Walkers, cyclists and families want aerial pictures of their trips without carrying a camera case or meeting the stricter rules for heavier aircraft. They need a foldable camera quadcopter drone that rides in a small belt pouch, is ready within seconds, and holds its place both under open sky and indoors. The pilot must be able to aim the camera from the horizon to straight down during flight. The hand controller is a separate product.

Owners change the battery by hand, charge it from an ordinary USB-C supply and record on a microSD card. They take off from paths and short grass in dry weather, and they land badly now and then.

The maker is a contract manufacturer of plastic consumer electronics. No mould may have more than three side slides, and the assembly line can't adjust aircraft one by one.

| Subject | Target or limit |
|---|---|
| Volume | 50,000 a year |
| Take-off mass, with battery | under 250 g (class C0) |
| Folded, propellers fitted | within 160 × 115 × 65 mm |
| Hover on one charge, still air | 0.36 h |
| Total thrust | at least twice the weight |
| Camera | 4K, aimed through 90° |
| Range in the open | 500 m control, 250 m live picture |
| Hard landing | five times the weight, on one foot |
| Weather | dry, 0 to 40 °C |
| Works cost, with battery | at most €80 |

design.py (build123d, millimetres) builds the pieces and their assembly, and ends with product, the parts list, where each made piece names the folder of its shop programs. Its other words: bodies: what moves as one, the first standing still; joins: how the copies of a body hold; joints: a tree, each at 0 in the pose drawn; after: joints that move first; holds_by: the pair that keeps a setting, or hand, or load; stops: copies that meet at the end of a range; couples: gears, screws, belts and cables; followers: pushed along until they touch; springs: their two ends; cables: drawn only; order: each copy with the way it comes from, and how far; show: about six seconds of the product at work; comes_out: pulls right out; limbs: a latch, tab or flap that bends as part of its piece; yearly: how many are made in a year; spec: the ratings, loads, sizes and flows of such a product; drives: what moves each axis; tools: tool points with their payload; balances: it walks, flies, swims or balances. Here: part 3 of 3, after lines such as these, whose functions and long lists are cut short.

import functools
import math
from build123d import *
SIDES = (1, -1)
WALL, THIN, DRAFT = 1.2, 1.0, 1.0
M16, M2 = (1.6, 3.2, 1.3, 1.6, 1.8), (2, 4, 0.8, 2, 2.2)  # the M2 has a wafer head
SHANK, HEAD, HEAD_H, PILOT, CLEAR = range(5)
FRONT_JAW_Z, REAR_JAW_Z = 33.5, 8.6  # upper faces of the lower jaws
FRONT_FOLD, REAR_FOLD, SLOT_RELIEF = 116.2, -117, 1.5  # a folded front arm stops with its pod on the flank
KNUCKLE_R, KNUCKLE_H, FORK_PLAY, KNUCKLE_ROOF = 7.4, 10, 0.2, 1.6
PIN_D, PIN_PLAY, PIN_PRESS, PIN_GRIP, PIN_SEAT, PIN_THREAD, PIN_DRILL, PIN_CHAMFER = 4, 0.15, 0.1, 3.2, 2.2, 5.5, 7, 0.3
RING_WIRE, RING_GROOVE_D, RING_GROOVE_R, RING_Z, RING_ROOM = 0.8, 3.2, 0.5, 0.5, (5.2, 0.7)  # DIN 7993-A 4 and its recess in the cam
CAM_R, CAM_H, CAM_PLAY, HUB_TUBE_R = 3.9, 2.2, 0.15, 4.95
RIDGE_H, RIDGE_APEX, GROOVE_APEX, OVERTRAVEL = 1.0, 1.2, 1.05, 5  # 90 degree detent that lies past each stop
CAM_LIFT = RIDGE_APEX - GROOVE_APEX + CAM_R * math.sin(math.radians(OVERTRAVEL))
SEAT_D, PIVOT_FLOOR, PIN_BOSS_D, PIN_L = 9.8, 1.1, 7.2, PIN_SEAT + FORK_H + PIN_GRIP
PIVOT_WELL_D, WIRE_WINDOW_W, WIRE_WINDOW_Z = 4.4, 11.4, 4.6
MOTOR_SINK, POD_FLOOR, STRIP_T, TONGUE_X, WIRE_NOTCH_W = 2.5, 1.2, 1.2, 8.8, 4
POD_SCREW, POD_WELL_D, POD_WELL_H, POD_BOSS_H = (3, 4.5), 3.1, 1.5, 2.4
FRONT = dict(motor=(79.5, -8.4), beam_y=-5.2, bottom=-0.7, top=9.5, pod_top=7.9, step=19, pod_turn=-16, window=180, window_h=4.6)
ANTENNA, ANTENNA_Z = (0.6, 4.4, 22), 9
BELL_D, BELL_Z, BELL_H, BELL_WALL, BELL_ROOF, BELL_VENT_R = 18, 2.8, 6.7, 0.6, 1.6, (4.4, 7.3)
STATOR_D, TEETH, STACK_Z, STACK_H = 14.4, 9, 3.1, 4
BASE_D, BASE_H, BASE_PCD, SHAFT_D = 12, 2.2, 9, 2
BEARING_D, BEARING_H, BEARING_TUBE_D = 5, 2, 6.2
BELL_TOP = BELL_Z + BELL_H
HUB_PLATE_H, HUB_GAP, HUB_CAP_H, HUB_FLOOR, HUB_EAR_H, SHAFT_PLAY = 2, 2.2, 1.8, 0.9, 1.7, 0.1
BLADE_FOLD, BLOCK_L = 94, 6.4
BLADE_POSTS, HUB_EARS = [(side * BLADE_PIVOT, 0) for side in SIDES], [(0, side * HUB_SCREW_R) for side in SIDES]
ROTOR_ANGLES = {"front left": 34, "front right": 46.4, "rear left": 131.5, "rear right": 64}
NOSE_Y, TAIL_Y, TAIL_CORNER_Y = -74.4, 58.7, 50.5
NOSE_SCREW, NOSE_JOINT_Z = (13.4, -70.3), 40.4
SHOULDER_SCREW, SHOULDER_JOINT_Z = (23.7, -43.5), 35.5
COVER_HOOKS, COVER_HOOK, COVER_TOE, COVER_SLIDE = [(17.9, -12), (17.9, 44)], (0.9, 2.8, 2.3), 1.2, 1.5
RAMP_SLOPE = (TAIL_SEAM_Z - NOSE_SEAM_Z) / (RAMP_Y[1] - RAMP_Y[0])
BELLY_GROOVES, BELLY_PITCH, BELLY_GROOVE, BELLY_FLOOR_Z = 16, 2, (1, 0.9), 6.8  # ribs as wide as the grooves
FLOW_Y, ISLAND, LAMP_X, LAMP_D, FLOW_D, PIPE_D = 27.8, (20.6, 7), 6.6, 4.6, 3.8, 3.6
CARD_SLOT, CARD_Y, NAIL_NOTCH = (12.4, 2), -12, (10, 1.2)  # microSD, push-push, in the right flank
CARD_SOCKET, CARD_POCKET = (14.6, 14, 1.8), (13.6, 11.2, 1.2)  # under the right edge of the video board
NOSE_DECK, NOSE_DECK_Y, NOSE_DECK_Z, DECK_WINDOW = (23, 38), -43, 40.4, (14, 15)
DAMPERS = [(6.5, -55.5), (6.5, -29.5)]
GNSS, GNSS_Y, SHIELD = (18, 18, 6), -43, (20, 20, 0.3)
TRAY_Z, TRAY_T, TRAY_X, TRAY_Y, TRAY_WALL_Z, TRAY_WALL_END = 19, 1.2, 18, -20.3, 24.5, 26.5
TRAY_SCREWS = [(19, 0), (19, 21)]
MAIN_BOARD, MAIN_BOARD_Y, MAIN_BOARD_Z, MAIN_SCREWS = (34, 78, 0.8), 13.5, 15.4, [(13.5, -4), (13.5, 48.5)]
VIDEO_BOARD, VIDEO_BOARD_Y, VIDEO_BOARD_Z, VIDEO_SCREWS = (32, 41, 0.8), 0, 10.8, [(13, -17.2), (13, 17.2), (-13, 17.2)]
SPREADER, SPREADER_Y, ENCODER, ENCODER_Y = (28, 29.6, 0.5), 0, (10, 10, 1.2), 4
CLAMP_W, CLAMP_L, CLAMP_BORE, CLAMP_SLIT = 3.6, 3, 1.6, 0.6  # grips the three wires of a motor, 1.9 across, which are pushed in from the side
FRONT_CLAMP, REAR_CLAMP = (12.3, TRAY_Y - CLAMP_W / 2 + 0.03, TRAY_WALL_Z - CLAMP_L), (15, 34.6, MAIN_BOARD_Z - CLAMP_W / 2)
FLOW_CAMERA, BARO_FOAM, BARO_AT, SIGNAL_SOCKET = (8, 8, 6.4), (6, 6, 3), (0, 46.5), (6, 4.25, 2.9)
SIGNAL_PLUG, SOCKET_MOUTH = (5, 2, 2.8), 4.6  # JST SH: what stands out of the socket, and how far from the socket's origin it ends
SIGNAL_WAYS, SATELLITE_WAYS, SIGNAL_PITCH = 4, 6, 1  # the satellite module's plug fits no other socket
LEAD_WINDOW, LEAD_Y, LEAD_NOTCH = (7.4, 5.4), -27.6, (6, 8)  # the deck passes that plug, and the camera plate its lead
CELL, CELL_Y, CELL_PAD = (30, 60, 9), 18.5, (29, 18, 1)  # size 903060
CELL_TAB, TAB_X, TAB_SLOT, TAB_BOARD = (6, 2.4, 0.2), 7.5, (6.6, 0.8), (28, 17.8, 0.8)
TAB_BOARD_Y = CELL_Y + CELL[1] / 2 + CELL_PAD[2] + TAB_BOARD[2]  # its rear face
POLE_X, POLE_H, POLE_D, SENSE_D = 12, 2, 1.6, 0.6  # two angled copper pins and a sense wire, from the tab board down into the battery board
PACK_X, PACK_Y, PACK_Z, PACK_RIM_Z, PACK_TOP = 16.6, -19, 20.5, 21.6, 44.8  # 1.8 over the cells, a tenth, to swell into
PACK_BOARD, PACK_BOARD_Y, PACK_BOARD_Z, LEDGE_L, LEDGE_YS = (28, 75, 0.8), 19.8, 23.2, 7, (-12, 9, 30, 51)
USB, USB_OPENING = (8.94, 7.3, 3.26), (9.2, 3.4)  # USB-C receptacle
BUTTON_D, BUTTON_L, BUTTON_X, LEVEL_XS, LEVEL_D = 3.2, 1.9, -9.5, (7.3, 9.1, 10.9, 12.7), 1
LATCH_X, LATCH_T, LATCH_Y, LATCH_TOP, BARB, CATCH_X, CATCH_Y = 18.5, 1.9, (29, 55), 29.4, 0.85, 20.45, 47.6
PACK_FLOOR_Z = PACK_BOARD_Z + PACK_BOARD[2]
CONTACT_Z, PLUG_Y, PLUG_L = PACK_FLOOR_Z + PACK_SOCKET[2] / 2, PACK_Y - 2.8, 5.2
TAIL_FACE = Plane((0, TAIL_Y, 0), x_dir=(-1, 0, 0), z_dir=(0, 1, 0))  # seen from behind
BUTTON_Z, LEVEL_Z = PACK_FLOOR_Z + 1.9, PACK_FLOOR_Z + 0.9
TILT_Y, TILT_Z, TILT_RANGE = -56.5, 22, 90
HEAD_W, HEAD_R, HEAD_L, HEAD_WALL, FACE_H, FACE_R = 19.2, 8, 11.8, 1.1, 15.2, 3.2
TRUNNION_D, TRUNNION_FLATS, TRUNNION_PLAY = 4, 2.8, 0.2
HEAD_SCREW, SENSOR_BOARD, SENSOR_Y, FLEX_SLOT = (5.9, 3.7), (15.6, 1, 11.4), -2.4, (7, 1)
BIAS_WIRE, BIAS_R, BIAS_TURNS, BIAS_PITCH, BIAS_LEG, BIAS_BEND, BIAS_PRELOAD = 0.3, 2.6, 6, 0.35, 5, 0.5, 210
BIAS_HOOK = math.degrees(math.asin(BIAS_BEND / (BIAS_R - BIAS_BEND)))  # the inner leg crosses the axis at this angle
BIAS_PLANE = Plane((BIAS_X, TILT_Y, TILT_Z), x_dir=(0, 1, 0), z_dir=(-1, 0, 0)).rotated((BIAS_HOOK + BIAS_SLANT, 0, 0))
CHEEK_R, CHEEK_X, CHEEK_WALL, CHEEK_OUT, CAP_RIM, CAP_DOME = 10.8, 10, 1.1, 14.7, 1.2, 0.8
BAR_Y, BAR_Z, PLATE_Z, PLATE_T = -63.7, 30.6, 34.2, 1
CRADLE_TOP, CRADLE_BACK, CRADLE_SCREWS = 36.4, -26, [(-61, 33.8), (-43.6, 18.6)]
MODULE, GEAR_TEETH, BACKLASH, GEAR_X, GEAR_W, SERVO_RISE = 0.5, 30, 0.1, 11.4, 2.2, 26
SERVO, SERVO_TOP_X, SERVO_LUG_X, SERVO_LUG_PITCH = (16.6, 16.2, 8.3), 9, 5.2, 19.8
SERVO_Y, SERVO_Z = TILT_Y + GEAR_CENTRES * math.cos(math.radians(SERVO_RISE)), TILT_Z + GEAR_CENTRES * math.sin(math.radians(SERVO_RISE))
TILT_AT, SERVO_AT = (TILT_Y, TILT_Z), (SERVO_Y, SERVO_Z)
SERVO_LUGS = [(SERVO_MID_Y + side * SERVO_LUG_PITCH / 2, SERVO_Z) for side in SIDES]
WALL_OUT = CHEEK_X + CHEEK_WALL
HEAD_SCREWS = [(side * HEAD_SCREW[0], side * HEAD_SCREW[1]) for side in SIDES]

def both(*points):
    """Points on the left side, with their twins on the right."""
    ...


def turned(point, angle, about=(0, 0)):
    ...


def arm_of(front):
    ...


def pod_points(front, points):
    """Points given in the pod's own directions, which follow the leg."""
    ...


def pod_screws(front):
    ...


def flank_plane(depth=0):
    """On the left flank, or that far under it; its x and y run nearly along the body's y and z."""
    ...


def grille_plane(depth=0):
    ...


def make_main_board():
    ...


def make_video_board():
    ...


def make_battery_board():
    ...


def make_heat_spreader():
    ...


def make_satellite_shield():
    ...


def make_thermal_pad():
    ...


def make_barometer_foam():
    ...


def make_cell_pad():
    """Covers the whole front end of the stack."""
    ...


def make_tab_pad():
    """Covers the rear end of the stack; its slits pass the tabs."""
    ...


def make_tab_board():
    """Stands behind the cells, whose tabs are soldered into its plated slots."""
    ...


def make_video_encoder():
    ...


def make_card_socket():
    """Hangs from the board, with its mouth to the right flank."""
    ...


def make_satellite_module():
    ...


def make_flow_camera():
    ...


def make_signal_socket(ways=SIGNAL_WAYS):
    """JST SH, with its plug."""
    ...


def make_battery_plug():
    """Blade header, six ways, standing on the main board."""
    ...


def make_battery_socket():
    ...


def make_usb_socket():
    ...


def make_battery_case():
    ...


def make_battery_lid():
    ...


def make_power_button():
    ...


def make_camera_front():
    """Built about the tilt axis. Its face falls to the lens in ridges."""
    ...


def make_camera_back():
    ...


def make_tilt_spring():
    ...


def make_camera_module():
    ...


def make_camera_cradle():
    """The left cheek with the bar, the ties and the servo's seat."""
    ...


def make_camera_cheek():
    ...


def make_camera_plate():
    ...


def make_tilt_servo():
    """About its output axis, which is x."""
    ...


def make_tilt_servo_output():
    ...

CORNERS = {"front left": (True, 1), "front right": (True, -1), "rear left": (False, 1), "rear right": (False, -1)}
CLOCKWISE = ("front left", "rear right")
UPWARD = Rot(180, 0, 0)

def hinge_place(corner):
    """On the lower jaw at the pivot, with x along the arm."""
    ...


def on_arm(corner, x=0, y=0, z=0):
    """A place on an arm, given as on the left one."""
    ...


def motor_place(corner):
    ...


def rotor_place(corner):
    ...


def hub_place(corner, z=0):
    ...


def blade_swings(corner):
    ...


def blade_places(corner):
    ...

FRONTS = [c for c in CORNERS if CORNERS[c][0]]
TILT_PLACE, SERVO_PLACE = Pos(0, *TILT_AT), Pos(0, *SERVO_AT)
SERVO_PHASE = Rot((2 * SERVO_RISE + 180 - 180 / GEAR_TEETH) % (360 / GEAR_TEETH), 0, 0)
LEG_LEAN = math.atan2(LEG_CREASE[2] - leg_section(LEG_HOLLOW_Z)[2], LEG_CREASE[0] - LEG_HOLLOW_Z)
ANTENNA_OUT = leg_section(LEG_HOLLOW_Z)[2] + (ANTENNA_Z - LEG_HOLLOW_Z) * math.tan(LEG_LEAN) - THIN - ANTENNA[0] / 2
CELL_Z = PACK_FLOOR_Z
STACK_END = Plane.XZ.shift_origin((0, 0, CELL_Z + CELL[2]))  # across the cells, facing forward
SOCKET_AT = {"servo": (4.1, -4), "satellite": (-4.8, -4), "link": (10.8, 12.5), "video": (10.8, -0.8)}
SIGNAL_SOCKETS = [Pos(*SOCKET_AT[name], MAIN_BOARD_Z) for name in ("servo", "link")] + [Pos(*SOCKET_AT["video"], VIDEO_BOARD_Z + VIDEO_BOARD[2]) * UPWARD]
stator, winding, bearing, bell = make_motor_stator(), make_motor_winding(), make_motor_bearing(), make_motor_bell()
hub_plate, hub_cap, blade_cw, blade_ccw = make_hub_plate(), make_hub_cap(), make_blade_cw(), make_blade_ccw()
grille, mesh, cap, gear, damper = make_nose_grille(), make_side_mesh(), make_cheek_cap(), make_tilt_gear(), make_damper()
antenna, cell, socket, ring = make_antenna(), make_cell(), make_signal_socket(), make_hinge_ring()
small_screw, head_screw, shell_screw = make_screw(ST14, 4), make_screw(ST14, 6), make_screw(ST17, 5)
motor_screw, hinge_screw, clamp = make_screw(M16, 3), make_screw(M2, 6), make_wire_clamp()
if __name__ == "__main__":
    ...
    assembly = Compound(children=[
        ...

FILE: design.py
        *[hinge_place(c) * Pos(0, 0, RING_Z) * ring for c in CORNERS],  # Hinge ring
        *[hinge_place(c) * Pos(0, 0, -PIN_SEAT - PIVOT_FLOOR) * UPWARD * hinge_screw for c in CORNERS],  # Hinge screw
        *[motor_place(c) * stator for c in CORNERS],  # Motor stator
        *[motor_place(c) * winding for c in CORNERS],  # Motor winding
        *[motor_place(c) * Pos(0, 0, z) * bearing for c in CORNERS for z in (0, STACK_Z + STACK_H + 0.4 - BEARING_H)],  # Motor bearing
        *[rotor_place(c) * bell for c in CORNERS],  # Motor bell
        *[motor_place(c) * Rot(0, 0, 120 * k) * Pos(BASE_PCD / 2, 0, -POD_FLOOR) * UPWARD * motor_screw for c in CORNERS for k in range(3)],  # Motor screw
        *[on_arm(c, *at, arm_of(CORNERS[c][0])["bottom"] + POD_WELL_H) * UPWARD * small_screw for c in CORNERS for at in pod_screws(CORNERS[c][0])],  # Pod screw
        *[hub_place(c) * hub_plate for c in CORNERS],  # Hub plate
        *[hub_place(c, HUB_PLATE_H + HUB_GAP) * hub_cap for c in CORNERS],  # Hub cap
        *[place * blade_cw for c in CLOCKWISE for place in blade_places(c)],  # Blade CW
        *[place * blade_ccw for c in CORNERS if c not in CLOCKWISE for place in blade_places(c)],  # Blade CCW
        *[hub_place(c, HUB_PLATE_H + HUB_GAP + HUB_FLOOR) * Pos(*at) * small_screw for c in CORNERS for at in BLADE_POSTS],  # Blade screw
        *[hub_place(c, HUB_EAR_H) * Pos(*at) * motor_screw for c in CORNERS for at in HUB_EARS],  # Hub screw
        *[Pos(*at, NOSE_JOINT_Z - WALL) * UPWARD * shell_screw for at in both(NOSE_SCREW)],  # Shell screw
        *[Pos(*at, SHOULDER_JOINT_Z - WALL) * UPWARD * shell_screw for at in both(SHOULDER_SCREW)],  # Shell screw
        *[Pos(*at, TRAY_Z) * UPWARD * shell_screw for at in both(*TRAY_SCREWS)],  # Tray screw
        Pos(0, MAIN_BOARD_Y, MAIN_BOARD_Z) * make_main_board(),  # Main board-1
        *[Pos(*at) * clamp for at in both(FRONT_CLAMP)],  # Wire clamp
        *[Pos(*at) * Rot(-90, 0, 0) * clamp for at in both(REAR_CLAMP)],  # Wire clamp
        make_battery_plug(),  # Battery plug-1
        Pos(0, FLOW_Y, MAIN_BOARD_Z) * make_flow_camera(),  # Flow camera-1
        *[place * socket for place in SIGNAL_SOCKETS],  # Signal socket
        Pos(*SOCKET_AT["satellite"], MAIN_BOARD_Z) * make_signal_socket(SATELLITE_WAYS),  # Satellite socket-1
        Pos(*BARO_AT, MAIN_BOARD_Z - BARO_FOAM[2]) * make_barometer_foam(),  # Barometer foam-1
        *[Pos(*at, MAIN_BOARD_Z) * UPWARD * small_screw for at in both(*MAIN_SCREWS)],  # Board screw
        Pos(0, VIDEO_BOARD_Y, VIDEO_BOARD_Z) * make_video_board(),  # Video board-1
        *[Pos(*at, VIDEO_BOARD_Z + VIDEO_BOARD[2]) * small_screw for at in VIDEO_SCREWS],  # Board screw
        Pos(0, ENCODER_Y, VIDEO_BOARD_Z - ENCODER[2]) * make_video_encoder(),  # Video encoder-1
        Pos((CARD_SOCKET[0] - VIDEO_BOARD[0]) / 2, CARD_Y, VIDEO_BOARD_Z) * make_card_socket(),  # Card socket-1
        Pos(0, ENCODER_Y, BELLY_FLOOR_Z + SPREADER[2]) * make_thermal_pad(),  # Thermal pad-1
        Pos(0, SPREADER_Y, BELLY_FLOOR_Z) * make_heat_spreader(),  # Heat spreader-1
        Pos(0, GNSS_Y, NOSE_DECK_Z + WALL) * make_satellite_shield(),  # Satellite shield-1
        Pos(0, GNSS_Y, NOSE_DECK_Z + WALL + SHIELD[2]) * make_satellite_module(),  # Satellite module-1
        make_battery_case(),  # Battery case-1
        make_battery_lid(),  # Battery lid-1
        Pos(0, PACK_BOARD_Y, PACK_BOARD_Z) * make_battery_board(),  # Battery board-1
        Pos(0, CELL_Y, CELL_Z) * cell,  # Cell-1
        Pos(0, CELL_Y, CELL_Z + 2 * CELL[2]) * Rot(0, 180, 0) * cell,  # Cell-2
        STACK_END.offset(CELL[1] / 2 - CELL_Y).location * make_cell_pad(),  # Cell pad-1
        STACK_END.offset(TAB_BOARD[2] - TAB_BOARD_Y).location * make_tab_pad(),  # Tab pad-1
        STACK_END.offset(-TAB_BOARD_Y).location * make_tab_board(),  # Tab board-1
        make_battery_socket(),  # Battery socket-1
        Pos(0, TAIL_Y - 0.2, PACK_FLOOR_Z + USB[2] / 2) * make_usb_socket(),  # USB socket-1
        TAIL_FACE.location * Pos(-BUTTON_X, BUTTON_Z, -THIN - 0.1) * make_power_button(),  # Power button-1
        *[Pos(*at, PLATE_Z) * damper for at in both(*DAMPERS)],  # Damper
        Pos(0, 0, PLATE_Z) * make_camera_plate(),  # Camera plate-1
        make_camera_cradle(),  # Camera cradle-1
        make_camera_cheek(),  # Camera cheek-1
        *[Plane((-WALL_OUT, *at), z_dir=(-1, 0, 0)).location * small_screw for at in CRADLE_SCREWS],  # Cradle screw
        Plane((CHEEK_OUT, *TILT_AT), x_dir=(0, -1, 0), z_dir=(1, 0, 0)).location * cap,  # Cheek cap-1
        Plane((-CHEEK_OUT, *TILT_AT), x_dir=(0, -1, 0), z_dir=(-1, 0, 0)).location * cap,  # Cheek cap-2
        TILT_PLACE * make_camera_front(),  # Camera front-1
        TILT_PLACE * make_camera_back(),  # Camera back-1
        TILT_PLACE * make_camera_module(),  # Camera module-1
        *[TILT_PLACE * Plane((x, SENSOR_Y + SENSOR_BOARD[1] + THIN, z), z_dir=(0, 1, 0)).location * head_screw for x, z in HEAD_SCREWS],  # Camera screw
        BIAS_PLANE.location * make_tilt_spring(),  # Tilt spring-1
        SERVO_PLACE * make_tilt_servo(),  # Tilt servo-1
        SERVO_PLACE * SERVO_PHASE * make_tilt_servo_output(),  # Tilt servo output-1
        *[Plane((SERVO_LUG_X - 1, *at), z_dir=(-1, 0, 0)).location * small_screw for at in SERVO_LUGS],  # Servo screw
        TILT_PLACE * Plane.YZ.offset(GEAR_X).location * gear,  # Tilt gear-1
        SERVO_PLACE * SERVO_PHASE * Plane.YZ.offset(GEAR_X).location * gear,  # Tilt gear-2
    ])

GREY, BLACK = "#3a3b3f plastic", "#19191b plastic"
SHELL, NYLON, PACK = "PC-ABS", "PA6-GF30", "PC-ABS V0"
MOTOR, SERVO_NAME = "brushless outrunner motor 1404, 2750 rpm/V, 7.6 V 45 W", "micro servo 2 g with potentiometer, 5 V, 0.03 N m"
UP, DOWN, AHEAD, ASTERN, LEFT, RIGHT = [0, 0, 1], [0, 0, -1], [0, -1, 0], [0, 1, 0], [1, 0, 0], [-1, 0, 0]
NUMBER = {corner: k + 1 for k, corner in enumerate(CORNERS)}
BLADE_NAMES = {c: [f"Blade {'CW' if c in CLOCKWISE else 'CCW'}-{2 * (not CORNERS[c][0]) + k}" for k in (1, 2)] for c in CORNERS}
WIRE_D, COAX_D, CORE_D, CORE_PITCH, FLEX_T = 0.9, 0.8, 0.6, 0.8, 0.2
FRONT_PADS, REAR_PADS = [(x, -22.8) for x in (9.4, 12.3, 15.2)], [(15.4, y) for y in (25.4, 27.8, 30.2)]
VIDEO_AERIAL, RADIO_AERIAL, FLEX_PLUG = (8.2, -16.5), (-11, 1.6), (0, -17.5)
POLES = [(-POLE_X, POLE_D), (TAB_X + 0.8, SENSE_D), (POLE_X, POLE_D)]  # x and diameter of minus, middle and plus


def made(name, material, finish):
    return {name: {"folder": name.lower().replace(" ", "_"), "material": material, "finish": finish}}


def bought(name, what, finish, material, grams, **more):
    return {name: {"bought": what, "finish": finish, "material": material, "grams": grams, **more}}


def tapped(size, pitch, places, z0, z1):
    return [{"male": False, "d": size[SHANK], "pitch": pitch, "from": [*p, z0], "to": [*p, z1]} for p in places]


def of(piece, corner, each=1):
    """The copies of a piece that belong to one corner."""
    return [f"{piece}-{each * (NUMBER[corner] - 1) + k + 1}" for k in range(each)]


def copies(piece, first, last):
    return [f"{piece}-{k}" for k in range(first, last + 1)]


def arm_copy(corner, closing=False):
    end, side = corner.split()
    return f"{end.title()} {('leg' if end == 'front' else 'strip') if closing else 'arm'} {side}-1"


def motor_copies(corner):
    return of("Motor stator", corner) + of("Motor winding", corner) + of("Motor bearing", corner, 2)


def jaw_copy(corner):
    return "Main body-1" if CORNERS[corner][0] else "Belly shell-1"


def spot(place):
    return [round(v, 3) for v in place.position]


def fold_range(corner):
    return abs(FRONT_FOLD if CORNERS[corner][0] else REAR_FOLD)


def stowed(corner):
    """Rotor and blades turned so that both blades lie back along the arm, fanned away from the body."""
    front, side = CORNERS[corner]
    hub = hinge_place(corner).orientation.Z + 90 + side * (12 if front else -10)
    turn = (hub - ROTOR_ANGLES[corner] + 180) % 360 - 180
    return {f"{corner} rotor": turn * (-1 if corner in CLOCKWISE else 1), **{f"{corner} blade {k + 1}": fold - blade_swings(corner)[k] for k, fold in enumerate((90, -90))}}


def corner_bodies(corner):
    leg = of("Foot", corner) + of("Antenna", corner) if CORNERS[corner][0] else []
    return {
        f"{corner} arm": [arm_copy(corner), arm_copy(corner, True), *motor_copies(corner), *of("Motor screw", corner, 3), *of("Pod screw", corner, 2), *of("Hinge spring", corner), *leg],
        f"{corner} cam": of("Hinge cam", corner),
        f"{corner} rotor": of("Motor bell", corner) + of("Hub plate", corner) + of("Hub cap", corner) + of("Blade screw", corner, 2) + of("Hub screw", corner, 2),
        **{f"{corner} blade {k + 1}": [name] for k, name in enumerate(BLADE_NAMES[corner])},
    }


def corner_joints(corner):
    front, side = CORNERS[corner]
    behind = corner.replace("front", "rear")
    first = {**stowed(behind), f"{behind} fold": fold_range(behind)} if front else {}
    return [
        # The detent presses the arm on its stop at both ends and lets go at 0.11 N m; "after" is the order of folding, and no lock.
        {"name": f"{corner} fold", "type": "hinge", "on": "frame", "moves": f"{corner} arm", "at": spot(hinge_place(corner)), "axis": [0, 0, side if front else -side],
         "range": [0, fold_range(corner)], "after": {**first, **stowed(corner)}, "holds_by": [*of("Hinge cam", corner), "Belly shell-1"]},
        {"name": f"{corner} detent", "type": "slide", "on": f"{corner} arm", "moves": f"{corner} cam", "at": spot(hinge_place(corner)), "axis": UP, "range": [-0.15, RIDGE_H - CAM_LIFT + 0.05]},
        {"name": f"{corner} rotor", "type": "hinge", "on": f"{corner} arm", "moves": f"{corner} rotor", "at": spot(hub_place(corner)), "axis": DOWN if corner in CLOCKWISE else UP},
        *[{"name": f"{corner} blade {k + 1}", "type": "hinge", "on": f"{corner} rotor", "moves": f"{corner} blade {k + 1}", "at": spot(place), "axis": UP,
           "range": [-BLADE_FOLD - swing, BLADE_FOLD - swing]} for k, (place, swing) in enumerate(zip(blade_places(corner), blade_swings(corner)))],
    ]


def corner_stops(corner):
    return [{"joint": f"{corner} fold", "at": at, "between": [arm_copy(corner), jaw_copy(corner)]} for at in (0, fold_range(corner))] + [
        {"joint": f"{corner} blade {k + 1}", "at": way * BLADE_FOLD - swing, "between": [name, *of("Hub plate", corner)]}
        for k, (name, swing) in enumerate(zip(BLADE_NAMES[corner], blade_swings(corner))) for way in SIDES]


def arm_point(corner, point, heading):
    place = on_arm(corner, *point)
    return [f"{corner} arm", spot(place), [*turned((heading[0], CORNERS[corner][1] * heading[1]), hinge_place(corner).orientation.Z), heading[2]]]


def through_knuckle(corner, z):
    """Round the spring's tube and out of the window in the rim."""
    front = CORNERS[corner][0]
    rounds = (-100, -135) if front else (-40, -70, -100)
    points = [((7, -6.4, z), (-1, 0, 0))] if front else [((10.5, -2.2, z), (-1, -0.1, 0))]
    points += [((*turned((5.62, 0), a), z), (*turned((0, -1), a), 0)) for a in rounds]
    leave = rounds[-1] - 42
    return [arm_point(corner, *p) for p in points + [((*turned((6.8, 0), leave), z), (*turned((0.6, -0.8), leave), 0))]]


def frame_point(side, point, heading):
    return ["frame", [side * point[0], *point[1:]], [side * heading[0], *heading[1:]]]


def phase_wire(corner, k):
    """From the motor through arm and knuckle, round a loop that the fold takes up, and through its clamp to the board."""
    front, side = CORNERS[corner]
    arm = arm_of(front)
    (x, y), z, lane = arm["motor"], WIRE_WINDOW_Z + (k - 1) + 0.5 * front, (arm["motor"][1] + arm["beam_y"]) / 2 + 1.1 * (k - 1)
    base, (u, v) = arm["pod_top"] - MOTOR_SINK + 0.9, turned((0, (CLAMP_BORE - WIRE_D) / 2), 120 * (k - 1))
    way = [arm_point(corner, *p) for p in (((x - math.sqrt((BASE_D / 2) ** 2 - (lane - y) ** 2), lane, base), (-1, 0, 0)), ((x - 12, lane, base - 0.3), (-1, 0, -0.1)), ((24, arm["beam_y"] + 0.6 * (k - 1), z), (-1, 0, 0)))]
    if front:
        (cx, cy, cz), out = FRONT_CLAMP, 15 - k
        ends = [((out, -24, 35.6), (-0.2, -0.4, -1)), ((out, -33.2, 31), DOWN), ((out - 0.8, -26, 27.8), ASTERN),
                ((cx + u, cy + v, cz + CLAMP_L), DOWN), ((cx + u, cy + v, cz), DOWN), ((*FRONT_PADS[2 - k], MAIN_BOARD_Z + MAIN_BOARD[2]), DOWN)]
    else:
        (cx, cy, cz), out = REAR_CLAMP, 14 + k
        ends = [((19, 23.5 + (2 - k) * 1.2, 11.2 + 0.6 * k), (-0.8, 0.55, -0.3)), ((out, 33, 8.4), ASTERN), ((out, cy + CLAMP_L + 3, 11), UP),
                ((cx - u, cy + CLAMP_L, cz + v), AHEAD), ((cx - u, cy, cz + v), AHEAD), ((*REAR_PADS[(0, 2, 1)[k]], MAIN_BOARD_Z), (0, -0.3, 1))]
    return {"d": WIRE_D, "finish": "black rubber", "through": way + through_knuckle(corner, z) + [frame_point(side, *p) for p in ends]}


def aerial_lead(corner):
    side, z = CORNERS[corner][1], WIRE_WINDOW_Z - 1.5
    leg = lambda out, high, heading: arm_point(corner, (*pod_points(True, [(out, 0)])[0], high), (*turned((heading[0], 0), FRONT["pod_turn"]), heading[1]))
    way = [leg(ANTENNA_OUT + ANTENNA[2] * math.sin(LEG_LEAN), ANTENNA_Z + ANTENNA[2] - FRONT_JAW_Z - FORK_PLAY, (0, 1)), leg(5.6, 2.25, (-1, 0)), leg(-2, 2.25, (-1, 0)),
           arm_point(corner, (60, FRONT["beam_y"] - 1, 2.6), (-1, 0, 0)), arm_point(corner, (24, FRONT["beam_y"] - 1.6, z), (-1, 0, 0))]
    plug, plug_z = (VIDEO_AERIAL, VIDEO_BOARD_Z + VIDEO_BOARD[2] + 1) if side > 0 else ((-RADIO_AERIAL[0], RADIO_AERIAL[1]), MAIN_BOARD_Z - 1)
    # The left one has a loop along the flank, so that the belly can lie open beside the body
    loop = [((17.9, -22, 17.6), ASTERN), ((18.4, 7, 17.6), ASTERN), ((17.9, 9.6, 15), DOWN), ((17.2, 7, 12.4), AHEAD), ((17, -22, 12.8), AHEAD), ((13, -27, 12.8), RIGHT)]
    ends = [((16.4, -22.6, 31), DOWN), ((16.4, -28, 24), (0, -1, -0.3)), *(loop if side > 0 else [((14.5, -35, 18), DOWN)]), ((9, -23, 13.2), ASTERN), ((*plug, plug_z), ASTERN)]
    return {"d": COAX_D, "finish": "black rubber", "through": way + through_knuckle(corner, z) + [frame_point(side, *p) for p in ends]}


def servo_core(k):
    """With a loop along the right flank, so that the belly can lie open beside the body."""
    (x, y), across = SOCKET_AT["servo"], CORE_PITCH * (k - 1)
    high, low = 17.7 + across, 12.5 - across
    return lead(CORE_D, "black rubber", ((-5.5 - across, -34, SERVO_Z - SERVO[2] / 2), DOWN), ((-10, -31 + across, 19), RIGHT), ((-17.9, -24, high), ASTERN), ((-18.4, 4, high), ASTERN),
                ((-17.9, 6.6 + across, 15.1), DOWN), ((-17.2, 4, low), AHEAD), ((-17.2, -22, low), AHEAD), ((-12, -30, low), LEFT), ((0, -29, low + 0.6), LEFT),
                ((x + across, -23.5, SOCKET_Z), ASTERN), ((x + across, y - SOCKET_MOUTH, SOCKET_Z), ASTERN))

def link_core(k):
    """Folded between the two boards, long enough to be plugged in while the belly stands open."""
    (x, start), end, z = SOCKET_AT["link"], SOCKET_AT["video"][1], SOCKET_Z - 1.3 + CORE_D * k
    x, middle = x + CORE_PITCH * (k - 1.5), (start + end) / 2
    return lead(CORE_D, "black rubber", ((x, start - SOCKET_MOUTH, SOCKET_Z), AHEAD), ((6, middle + 1, z), RIGHT), ((-8, middle + 2, z), RIGHT), ((-10, middle, z), AHEAD),
                ((-8, middle - 2, z), LEFT), ((6, middle - 1, z), LEFT), ((x, end + SOCKET_MOUTH, SOCKET_Z - 0.6), AHEAD))


def lead(d, finish, *points, body="frame"):
    return {"d": d, "finish": finish, "through": [p if isinstance(p[0], str) else [body, list(p[0]), list(p[1])] for p in points]}


def ribbon(cores, *points):
    """Cores side by side, each to its own way of a plug."""
    return [lead(CORE_D, "black rubber", *[((p[0] + CORE_PITCH * (k - (cores - 1) / 2), *p[1:]), heading) for p, heading in points]) for k in range(cores)]


def put(names, way=None, travel=15, **more):
    return {"put": [names] if isinstance(names, str) else names, **({"from": list(way), "travel": travel} if way else {}), **more}


def arm_steps(corner):
    closing = [put(arm_copy(corner, True)), put(of("Antenna", corner), UP, 32), put(of("Foot", corner), DOWN, 5)] if CORNERS[corner][0] else None
    return ([{"group": f"{corner} leg", "steps": closing}] if closing else []) + [
        {"group": f"{corner} arm", "steps": [put(arm_copy(corner)), put(motor_copies(corner) + of("Motor bell", corner), UP), put(of("Motor screw", corner, 3), DOWN),
                                             put(f"@{corner} leg" if closing else arm_copy(corner, True), DOWN), put(of("Pod screw", corner, 2), DOWN)]},
        put(f"@{corner} arm", DOWN, 45), put(of("Hinge spring", corner), DOWN), put(of("Hinge cam", corner), DOWN), put(of("Hinge ring", corner), DOWN)]


def propeller_steps(corner):
    return [{"group": f"{corner} propeller", "steps": [put(of("Hub plate", corner)), put(BLADE_NAMES[corner], UP), put(of("Hub cap", corner), UP), put(of("Blade screw", corner, 2), UP)]},
            put(f"@{corner} propeller", UP), put(of("Hub screw", corner, 2), UP)]


def outward(plane, side):
    return [side * plane.z_dir.X, plane.z_dir.Y, plane.z_dir.Z]


PACK_COPIES = ["Battery case-1", "Battery lid-1", "Battery board-1", "Cell-1", "Cell-2", "Cell pad-1", "Tab pad-1", "Tab board-1", "Battery socket-1", "USB socket-1", "Power button-1"]
SOCKET_Z = MAIN_BOARD_Z - 1.6
LATCH_SWING = 4.6

product = {
    "name": "Folding camera quadcopter",
    "yearly": 50000,
    "pieces": {name: piece for entry in [
        *[made(n, SHELL, GREY) for n in ("Main body", "Top cover", "Belly shell", "Battery tray")],
        *[made(n, "aluminium 5052-H32", "black paint") for n in ("Nose grille", "Side mesh")],
        *[made(n, "PC", "clear") for n in ("Belly window", "Tail lens")],
        *[made(f"{n} {side}", NYLON, GREY) for n in ("Front arm", "Rear arm", "Front leg", "Rear strip") for side in ("left", "right")],
        *[made(n, NYLON, BLACK) for n in ("Hub plate", "Hub cap", "Blade CW", "Blade CCW")],
        made("Foot", "rubber EPDM", "dark grey rubber"),
        made("Hinge pin", "aluminium 6061-T6", "aluminium"),
        made("Hinge cam", "acetal (POM)", "white plastic"),
        *[made(n, "spring steel", "spring steel") for n in ("Hinge spring", "Tilt spring")],
        *[made(n, "FR4", "green plastic") for n in ("Main board", "Video board", "Battery board", "Tab board")],
        *[made(n, "aluminium 5052-H32", "aluminium") for n in ("Heat spreader", "Satellite shield", "Camera plate")],
        made("Thermal pad", "silicone", "blue rubber"),
        *[made(n, "foam", "black rubber") for n in ("Barometer foam", "Cell pad", "Tab pad")],
        *[made(n, PACK, GREY) for n in ("Battery case", "Battery lid", "Power button")],
        made("Damper", "silicone", "black rubber"),
        made("Wire clamp", "rubber EPDM", "black rubber"),
        *[made(n, "ABS", "#26262a plastic") for n in ("Camera cradle", "Camera cheek", "Cheek cap", "Camera back")],
        made("Camera front", "ABS", GREY),
        made("Tilt gear", "acetal (POM)", BLACK),
        # A motor's 45 W is its peak; in hover it takes 8 W, cooled by its propeller.
        bought("Motor stator", MOTOR, "steel", "steel", 3.2, threads=tapped(M16, 0.35, [turned((BASE_PCD / 2, 0), 120 * k) for k in range(3)], 0, BASE_H)),
        bought("Motor winding", MOTOR, "copper", "copper", 1.8),
        bought("Motor bearing", MOTOR, "steel", "steel", 0.2),
        bought("Motor bell", MOTOR, "aluminium", "aluminium", 4, threads=tapped(M16, 0.35, HUB_EARS, BELL_TOP, BELL_TOP - BELL_ROOF)),
        bought("Tilt servo", SERVO_NAME, BLACK, "ABS", 2),
        bought("Tilt servo output", SERVO_NAME, BLACK, "acetal (POM)", 0.2),
        bought("Camera module", "4K camera module with M7 lens, 3.3 V 0.4 W", "#0c0c10 plastic", "PC", 1.6),
        bought("Flow camera", "optical flow camera module, 3.3 V 0.1 W", BLACK, "PC", 0.6),
        bought("Satellite module", "GNSS receiver module with 18 mm patch antenna and compass, 3.3 V 0.15 W", "#c9b391 plastic", "ceramic", 6.5),
        bought("Video encoder", "camera processor with 4K encoder and 256 MB DDR3 in its package, 1 W", BLACK, "epoxy", 0.3),
        bought("Antenna", "strip antenna 2.4 and 5.8 GHz", BLACK, "FR4", 0.2),
        bought("Cell", "lithium polymer pouch cell 903060, 3.8 V 1820 mAh 15 C", "aluminium", "aluminium", 30),
        bought("Battery plug", "blade battery header, 6 ways, 2 mm pitch, 30 A", BLACK, "PBT-GF30 V0", 1.5),
        bought("Battery socket", "blade battery socket, 6 ways, 2 mm pitch, 30 A", BLACK, "PBT-GF30 V0", 0.9),
        bought("USB socket", "USB-C receptacle, 6 pins, 5 V 3 A", "steel", "stainless steel 304", 0.6),
        bought("Card socket", "microSD card socket, push-push", "steel", "stainless steel 304", 0.5),
        bought("Signal socket", "JST SH socket with keyed plug, 4 ways, 1 A", "white plastic", "PA6", 0.15),
        bought("Satellite socket", "JST SH socket with keyed plug, 6 ways, 1 A", "white plastic", "PA6", 0.2),
        bought("Hinge ring", "round wire snap ring DIN 7993-A 4", "spring steel", "spring steel", 0.05, flexible=True),
        bought("Hinge screw", "wafer head screw M2x6", "blackened steel", "steel", 0.18, threads=[{"male": True, "d": M2[SHANK], "pitch": 0.4, "from": [0, 0, 0], "to": [0, 0, -6]}]),
        *[{n: {"bought": size, "finish": "blackened steel"}} for size, names in {
            "TAPPING 1.4x4": ("Pod screw", "Blade screw", "Board screw", "Cradle screw", "Servo screw"), "TAPPING 1.4x6": ("Camera screw",),
            "TAPPING 1.7x5": ("Shell screw", "Tray screw"),
            # The machine screws carry a locking patch; the tapping screws are locked by the thread that they form.
            "ISO7045 M1.6x3": ("Motor screw", "Hub screw")}.items() for n in names],
    ] for name, piece in entry.items()},
    "bodies": {
        "frame": ["Main body-1"],
        **{name: members for c in CORNERS for name, members in corner_bodies(c).items()},
        "camera": ["Camera front-1", "Camera back-1", "Camera module-1", "Camera screw-1", "Camera screw-2", "Tilt gear-1"],
        "servo output": ["Tilt servo output-1", "Tilt gear-2"],
        "battery": PACK_COPIES,
    },
    # "glue" under cells, pads, foam, feet, antennas, shield and satellite module is double-sided tape or a self-adhesive face
    # The lid's weld is ultrasonic, and its energy director isn't drawn
    "joins": [
        *[[n, "Main body-1", "press"] for n in copies("Hinge pin", 1, 4)],
        *[[*of("Hinge ring", c), *of("Hinge pin", c), "snap"] for c in CORNERS],
        *[[arm_copy(c, True), arm_copy(c), "glue"] for c in CORNERS],
        *[[n, "Main body-1", "glue"] for n in ("Side mesh-1", "Side mesh-2", "Satellite shield-1")],
        *[[n, "Belly shell-1", "glue"] for n in ("Nose grille-1", "Nose grille-2", "Belly window-1", "Tail lens-1", "Heat spreader-1")],
        *[[n, arm_copy(c, True), "glue"] for c in FRONTS for n in of("Foot", c) + of("Antenna", c)],
        ["Satellite module-1", "Satellite shield-1", "glue"], ["Barometer foam-1", "Main board-1", "glue"], ["Thermal pad-1", "Heat spreader-1", "glue"],
        *[[n, "Battery tray-1", "glue"] for n in copies("Wire clamp", 1, 2)], *[[n, "Main board-1", "glue"] for n in copies("Wire clamp", 3, 4)],
        *[[n, "Main board-1", "solder"] for n in ("Battery plug-1", "Flow camera-1", "Satellite socket-1", *copies("Signal socket", 1, 2))],
        *[[n, "Video board-1", "solder"] for n in ("Video encoder-1", "Card socket-1", "Signal socket-3")],
        *[[n, "Battery board-1", "solder"] for n in ("Battery socket-1", "USB socket-1", "Tab board-1")], *[[n, "Tab board-1", "solder"] for n in copies("Cell", 1, 2)],
        ["Cell-1", "Battery board-1", "glue"], ["Cell-2", "Cell-1", "glue"], *[[n, "Cell-1", "glue"] for n in ("Cell pad-1", "Tab pad-1")], ["Battery lid-1", "Battery case-1", "weld"],
        *[[n, plate, "snap"] for n in copies("Damper", 1, 4) for plate in ("Main body-1", "Camera plate-1")],
        ["Cheek cap-1", "Camera cradle-1", "snap"], ["Cheek cap-2", "Camera cheek-1", "snap"],
        *[["Camera plate-1", n, "press"] for n in ("Camera cradle-1", "Camera cheek-1")],
        ["Tilt gear-1", "Camera back-1", "press"], ["Tilt gear-2", "Tilt servo output-1", "press"],
    ],
    "joints": [
        *[joint for c in CORNERS for joint in corner_joints(c)],
        {"name": "camera tilt", "type": "hinge", "on": "frame", "moves": "camera", "at": [0, *TILT_AT], "axis": LEFT, "range": [0, TILT_RANGE]},
        {"name": "servo", "type": "hinge", "on": "frame", "moves": "servo output", "at": [0, *SERVO_AT], "axis": LEFT},
        {"name": "battery", "type": "slide", "on": "frame", "moves": "battery", "at": [0, TAIL_Y, CONTACT_Z], "axis": ASTERN, "range": [0, TAIL_Y - PACK_Y], "comes_out": True,
         "after": {"left latch": LATCH_SWING, "right latch": LATCH_SWING}, "holds_by": ["Battery case-1", "Main body-1"]},
    ],
    "limbs": [{"name": f"{name} latch", "of": "Battery case-1", "box": [[min(side * (PACK_X + 0.5), side * 23), LATCH_Y[0] + 3, PACK_Z], [max(side * (PACK_X + 0.5), side * 23), TAIL_Y, LATCH_TOP + 0.5]],
               "at": [side * (LATCH_X + LATCH_T / 2), LATCH_Y[0] + 3, LATCH_TOP], "axis": [0, 0, side], "range": [0, LATCH_SWING]} for name, side in (("left", 1), ("right", -1))],
    "stops": [stop for c in CORNERS for stop in corner_stops(c)] + [{"joint": "battery", "at": 0, "between": ["Battery case-1", "Battery tray-1"]}],
    "couples": [{"follows": "servo", "drive": "camera tilt", "ratio": -1, "between": ["Tilt gear-2", "Tilt gear-1"]}],
    "followers": [{"joint": f"{c} detent", "between": [*of("Hinge cam", c), "Belly shell-1"], "toward": -1} for c in CORNERS],
    "springs": [{"copy": of("Hinge spring", c)[0], "from": [f"{c} cam", spot(hinge_place(c) * Pos(0, 0, CAM_LIFT + CAM_H))], "to": [f"{c} arm", spot(on_arm(c, z=KNUCKLE_H - KNUCKLE_ROOF))]} for c in CORNERS] + [
        {"copy": "Tilt spring-1", "from": ["frame", spot(BIAS_PLANE.location * Pos(BIAS_R, -BIAS_LEG, 0))],
         "to": ["camera", spot(BIAS_PLANE.location * Pos(*turned((-TRUNNION_D / 2, 0), BIAS_HOOK), BIAS_TURNS * BIAS_PITCH))]}],
    "drives": [
        *[{"joint": f"{c} rotor", "by": of("Motor stator", c) + of("Motor bell", c), "rated": 0.012, "peak": 0.02, "speed": 90000, "brake": False} for c in CORNERS],
        {"joint": "camera tilt", "by": ["Tilt servo-1", "Tilt servo output-1"], "rated": 0.015, "peak": 0.028, "speed": 30, "brake": False},
    ],
    "tools": [{"on": "Camera module-1", "at": [0, TILT_Y - HEAD_L, TILT_Z], "payload_kg": 0}],
    "balances": True,
    # Rails. VBAT: two cells through the pack's 40 A fuse, its protection, its outlet switch and the 30 A blade connector, 7.6 V, 5 A in hover,
    #   24.6 A at peak (four motors of 6 A, and 0.6 A); the pack's button works the switch.
    #   5 V: step-down converter on the main board, 2 A. 3.3 V: a regulator on each board, 0.3 A and 1 A. The encoder has 1.1, 1.5 and 1.8 V. Charging: USB-C, 5 V.
    # Rotors: one sensorless controller with a bridge of six MOSFETs each on VBAT (10 A peak), three phase wires through pod, arm, knuckle and clamp,
    #   soldered to the main board by the coloured sleeves on their ends. They are AWG 24 in FEP and carry 2 A in hover, 6 A at peak.
    # Tilt servo: 5 V and a timer output, by its lead to socket 1. Satellite module: 3.3 V, serial port and the compass's I2C, six cores to the satellite socket.
    # Video board: 5 V and serial port, link from socket 2 to socket 3. Camera: flat cable to the video board.
    # Aerials: a coax from the left leg to the Wi-Fi module on the video board, and from the right leg to the receiver on the main board.
    # Inertial sensor, barometer, flow camera and lamps sit on the main board. There are no brakes, encoders or fans.
    # The main board measures the voltage and current of VBAT, and the flight controller lands by itself at a tenth of the charge.
    "cables": [
        *[phase_wire(c, k) for c in CORNERS for k in range(3)],
        *[aerial_lead(c) for c in FRONTS],
        *[servo_core(k) for k in range(3)],
        *ribbon(SATELLITE_WAYS, ((0, GNSS_Y + GNSS[1] / 2, 43.2), ASTERN), ((0, LEAD_Y, 38), DOWN), ((-3, LEAD_Y, 17.5), DOWN), ((SOCKET_AT["satellite"][0], -23.5, SOCKET_Z), ASTERN),
             ((SOCKET_AT["satellite"][0], SOCKET_AT["satellite"][1] - SOCKET_MOUTH, SOCKET_Z), ASTERN)),
        *[link_core(k) for k in range(4)],
        # The camera's flat cable is 6.5 wide and is given by its thickness
        lead(FLEX_T, "#b36b1e plastic", ["camera", [0, TILT_Y + SENSOR_Y + SENSOR_BOARD[1], TILT_Z - 4.4], ASTERN], ["camera", [0, TILT_Y + FLEX_SLOT[1] / 2, TILT_Z - HEAD_R], DOWN],
             ((0, -43.6, 15.4), (0, 1, 0.4)), ((0, -36.6, 20), ASTERN), ((0, -33.4, 16), DOWN), ((0, -26, 9.4), ASTERN), ((FLEX_PLUG[0], FLEX_PLUG[1] - 2, VIDEO_BOARD_Z + VIDEO_BOARD[2] + 0.5), ASTERN)),
        *[lead(dia, finish, ((x, TAB_BOARD_Y + dia / 2, CELL_Z + high), DOWN), ((x, TAB_BOARD_Y + dia / 2, CELL_Z), DOWN), body="battery")
          for (x, dia), (high, finish) in zip(POLES, ((POLE_H + POLE_D / 2, "copper"), (CELL[2] / 2, "black rubber"), (POLE_H + POLE_D / 2, "copper")))],
    ],
    "order": [
        put("Main body-1"), put(copies("Hinge pin", 1, 4), DOWN, 30),
        *[put(f"Side mesh-{k + 1}", outward(flank_plane(), side), 5) for k, side in enumerate(SIDES)],
        put("Satellite shield-1", UP), put("Satellite module-1", UP),
        *[step for c in CORNERS for step in arm_steps(c)],
        {"group": "tray", "steps": [put("Battery tray-1"), put(copies("Wire clamp", 1, 2), AHEAD)]},
        put("@tray", DOWN), put(copies("Tray screw", 1, 4), DOWN),
        {"group": "main board", "steps": [put("Main board-1"), put("Battery plug-1", UP), put(["Flow camera-1", "Barometer foam-1", "Satellite socket-1", *copies("Signal socket", 1, 2), *copies("Wire clamp", 3, 4)], DOWN)]},
        # The phase wires are soldered while the board still lies beside the body, and then pushed into their clamps.
        put("@main board", DOWN, 20), put(copies("Board screw", 1, 4), DOWN),
        {"group": "video board", "steps": [put("Video board-1"), put(["Video encoder-1", "Card socket-1"], DOWN), put("Signal socket-3", UP)]},
        {"group": "head", "steps": [put("Camera front-1"), put("Camera module-1", ASTERN), put("Camera back-1", ASTERN), put(copies("Camera screw", 1, 2), ASTERN)]},
        {"group": "mount", "steps": [put("Camera plate-1"), put(copies("Damper", 1, 4), UP)]},
        {"group": "camera", "steps": [
            put("Camera cradle-1"), put(["Tilt servo-1", "Tilt servo output-1"], RIGHT, 30), put(copies("Servo screw", 1, 2), RIGHT, 20), put("@head", RIGHT, 30), put("@mount", RIGHT, 25),
            put("Camera cheek-1", RIGHT), put(copies("Cradle screw", 1, 2), RIGHT), put("Tilt gear-1", LEFT), put("Tilt gear-2", LEFT), put("Cheek cap-1", LEFT),
            put("Tilt spring-1", RIGHT), put("Cheek cap-2", RIGHT)]},
        # The camera, with its dampers on it, is lowered into the open belly, and the leads are plugged in while the belly lies beside the body.
        # As the belly closes, the dampers' tails come up through the deck; the cover is still off, and each stud is pulled home from above.
        {"group": "belly", "steps": [
            put("Belly shell-1"), *[put(f"Nose grille-{k + 1}", outward(grille_plane(), side), 5) for k, side in enumerate(SIDES)],
            put(["Belly window-1", "Heat spreader-1"], UP, 45), put("Tail lens-1", DOWN), put("Thermal pad-1", UP, 45),
            put("@video board", UP, 40), put(copies("Board screw", 5, 7), UP, 40), put("@camera", path=[[0, 3.8, 0], [0, 0, 40]])]},
        put("@belly", DOWN, 50), put(copies("Hinge screw", 1, 4) + copies("Shell screw", 3, 4), DOWN, 20),
        put("Top cover-1", path=[[0, COVER_SLIDE, COVER_SLIDE * RAMP_SLOPE], [0, 0, 15]]), put(copies("Shell screw", 1, 2), DOWN, 20),
        *[step for c in CORNERS for step in propeller_steps(c)],
        {"group": "stack", "steps": [put("Cell-1"), put("Cell-2", UP), put("Cell pad-1", AHEAD), put("Tab pad-1", ASTERN), put("Tab board-1", ASTERN)]},
        {"group": "cells", "steps": [put("Battery board-1"), put(["Battery socket-1", "USB socket-1"], UP), put("@stack", UP, 20)]},
        {"group": "pack", "steps": [put("Battery case-1"), put("Power button-1", path=[[0, -2.5, 0], [0, 0, -12]]), put("@cells", DOWN, 25), put("Battery lid-1", DOWN)]},
        put("@pack", ASTERN, 85),
    ],
    "show": [
        {"move": {name: value for c in CORNERS for name, value in stowed(c).items()}, "seconds": 0.7},
        {"move": {f"{c} fold": fold_range(c) for c in CORNERS if c not in FRONTS}, "seconds": 0.7},
        {"move": {f"{c} fold": fold_range(c) for c in FRONTS}, "seconds": 0.7},
        {"move": {f"{c} fold": 0 for c in FRONTS}, "seconds": 0.7},
        {"move": {f"{c} fold": 0 for c in CORNERS if c not in FRONTS}, "seconds": 0.7},
        {"move": {**{f"{c} rotor": 360 for c in CORNERS}, **{f"{c} blade {k + 1}": -blade_swings(c)[k] for c in CORNERS for k in range(2)}}, "seconds": 0.8},
        {"move": {**{f"{c} rotor": 2160 for c in CORNERS}, "camera tilt": TILT_RANGE}, "seconds": 1.5, "steady": True},
        {"move": {**{f"{c} rotor": 3600 for c in CORNERS}, "camera tilt": 0}, "seconds": 1.2, "steady": True},
    ],
    "spec": {"grams": 245, "size": [None, None, 56], "volts": 7.6, "watts": 38, "run_hours": 0.327,
             "loads": [{"on": of("Motor stator", c)[0], "newtons": 1.8, "way": UP} for c in CORNERS]},  # thrust at the motors' peak torque
}
product["pieces"]["Hinge pin"]["threads"] = tapped(M2, 0.4, [(0, 0)], 0, PIN_THREAD)
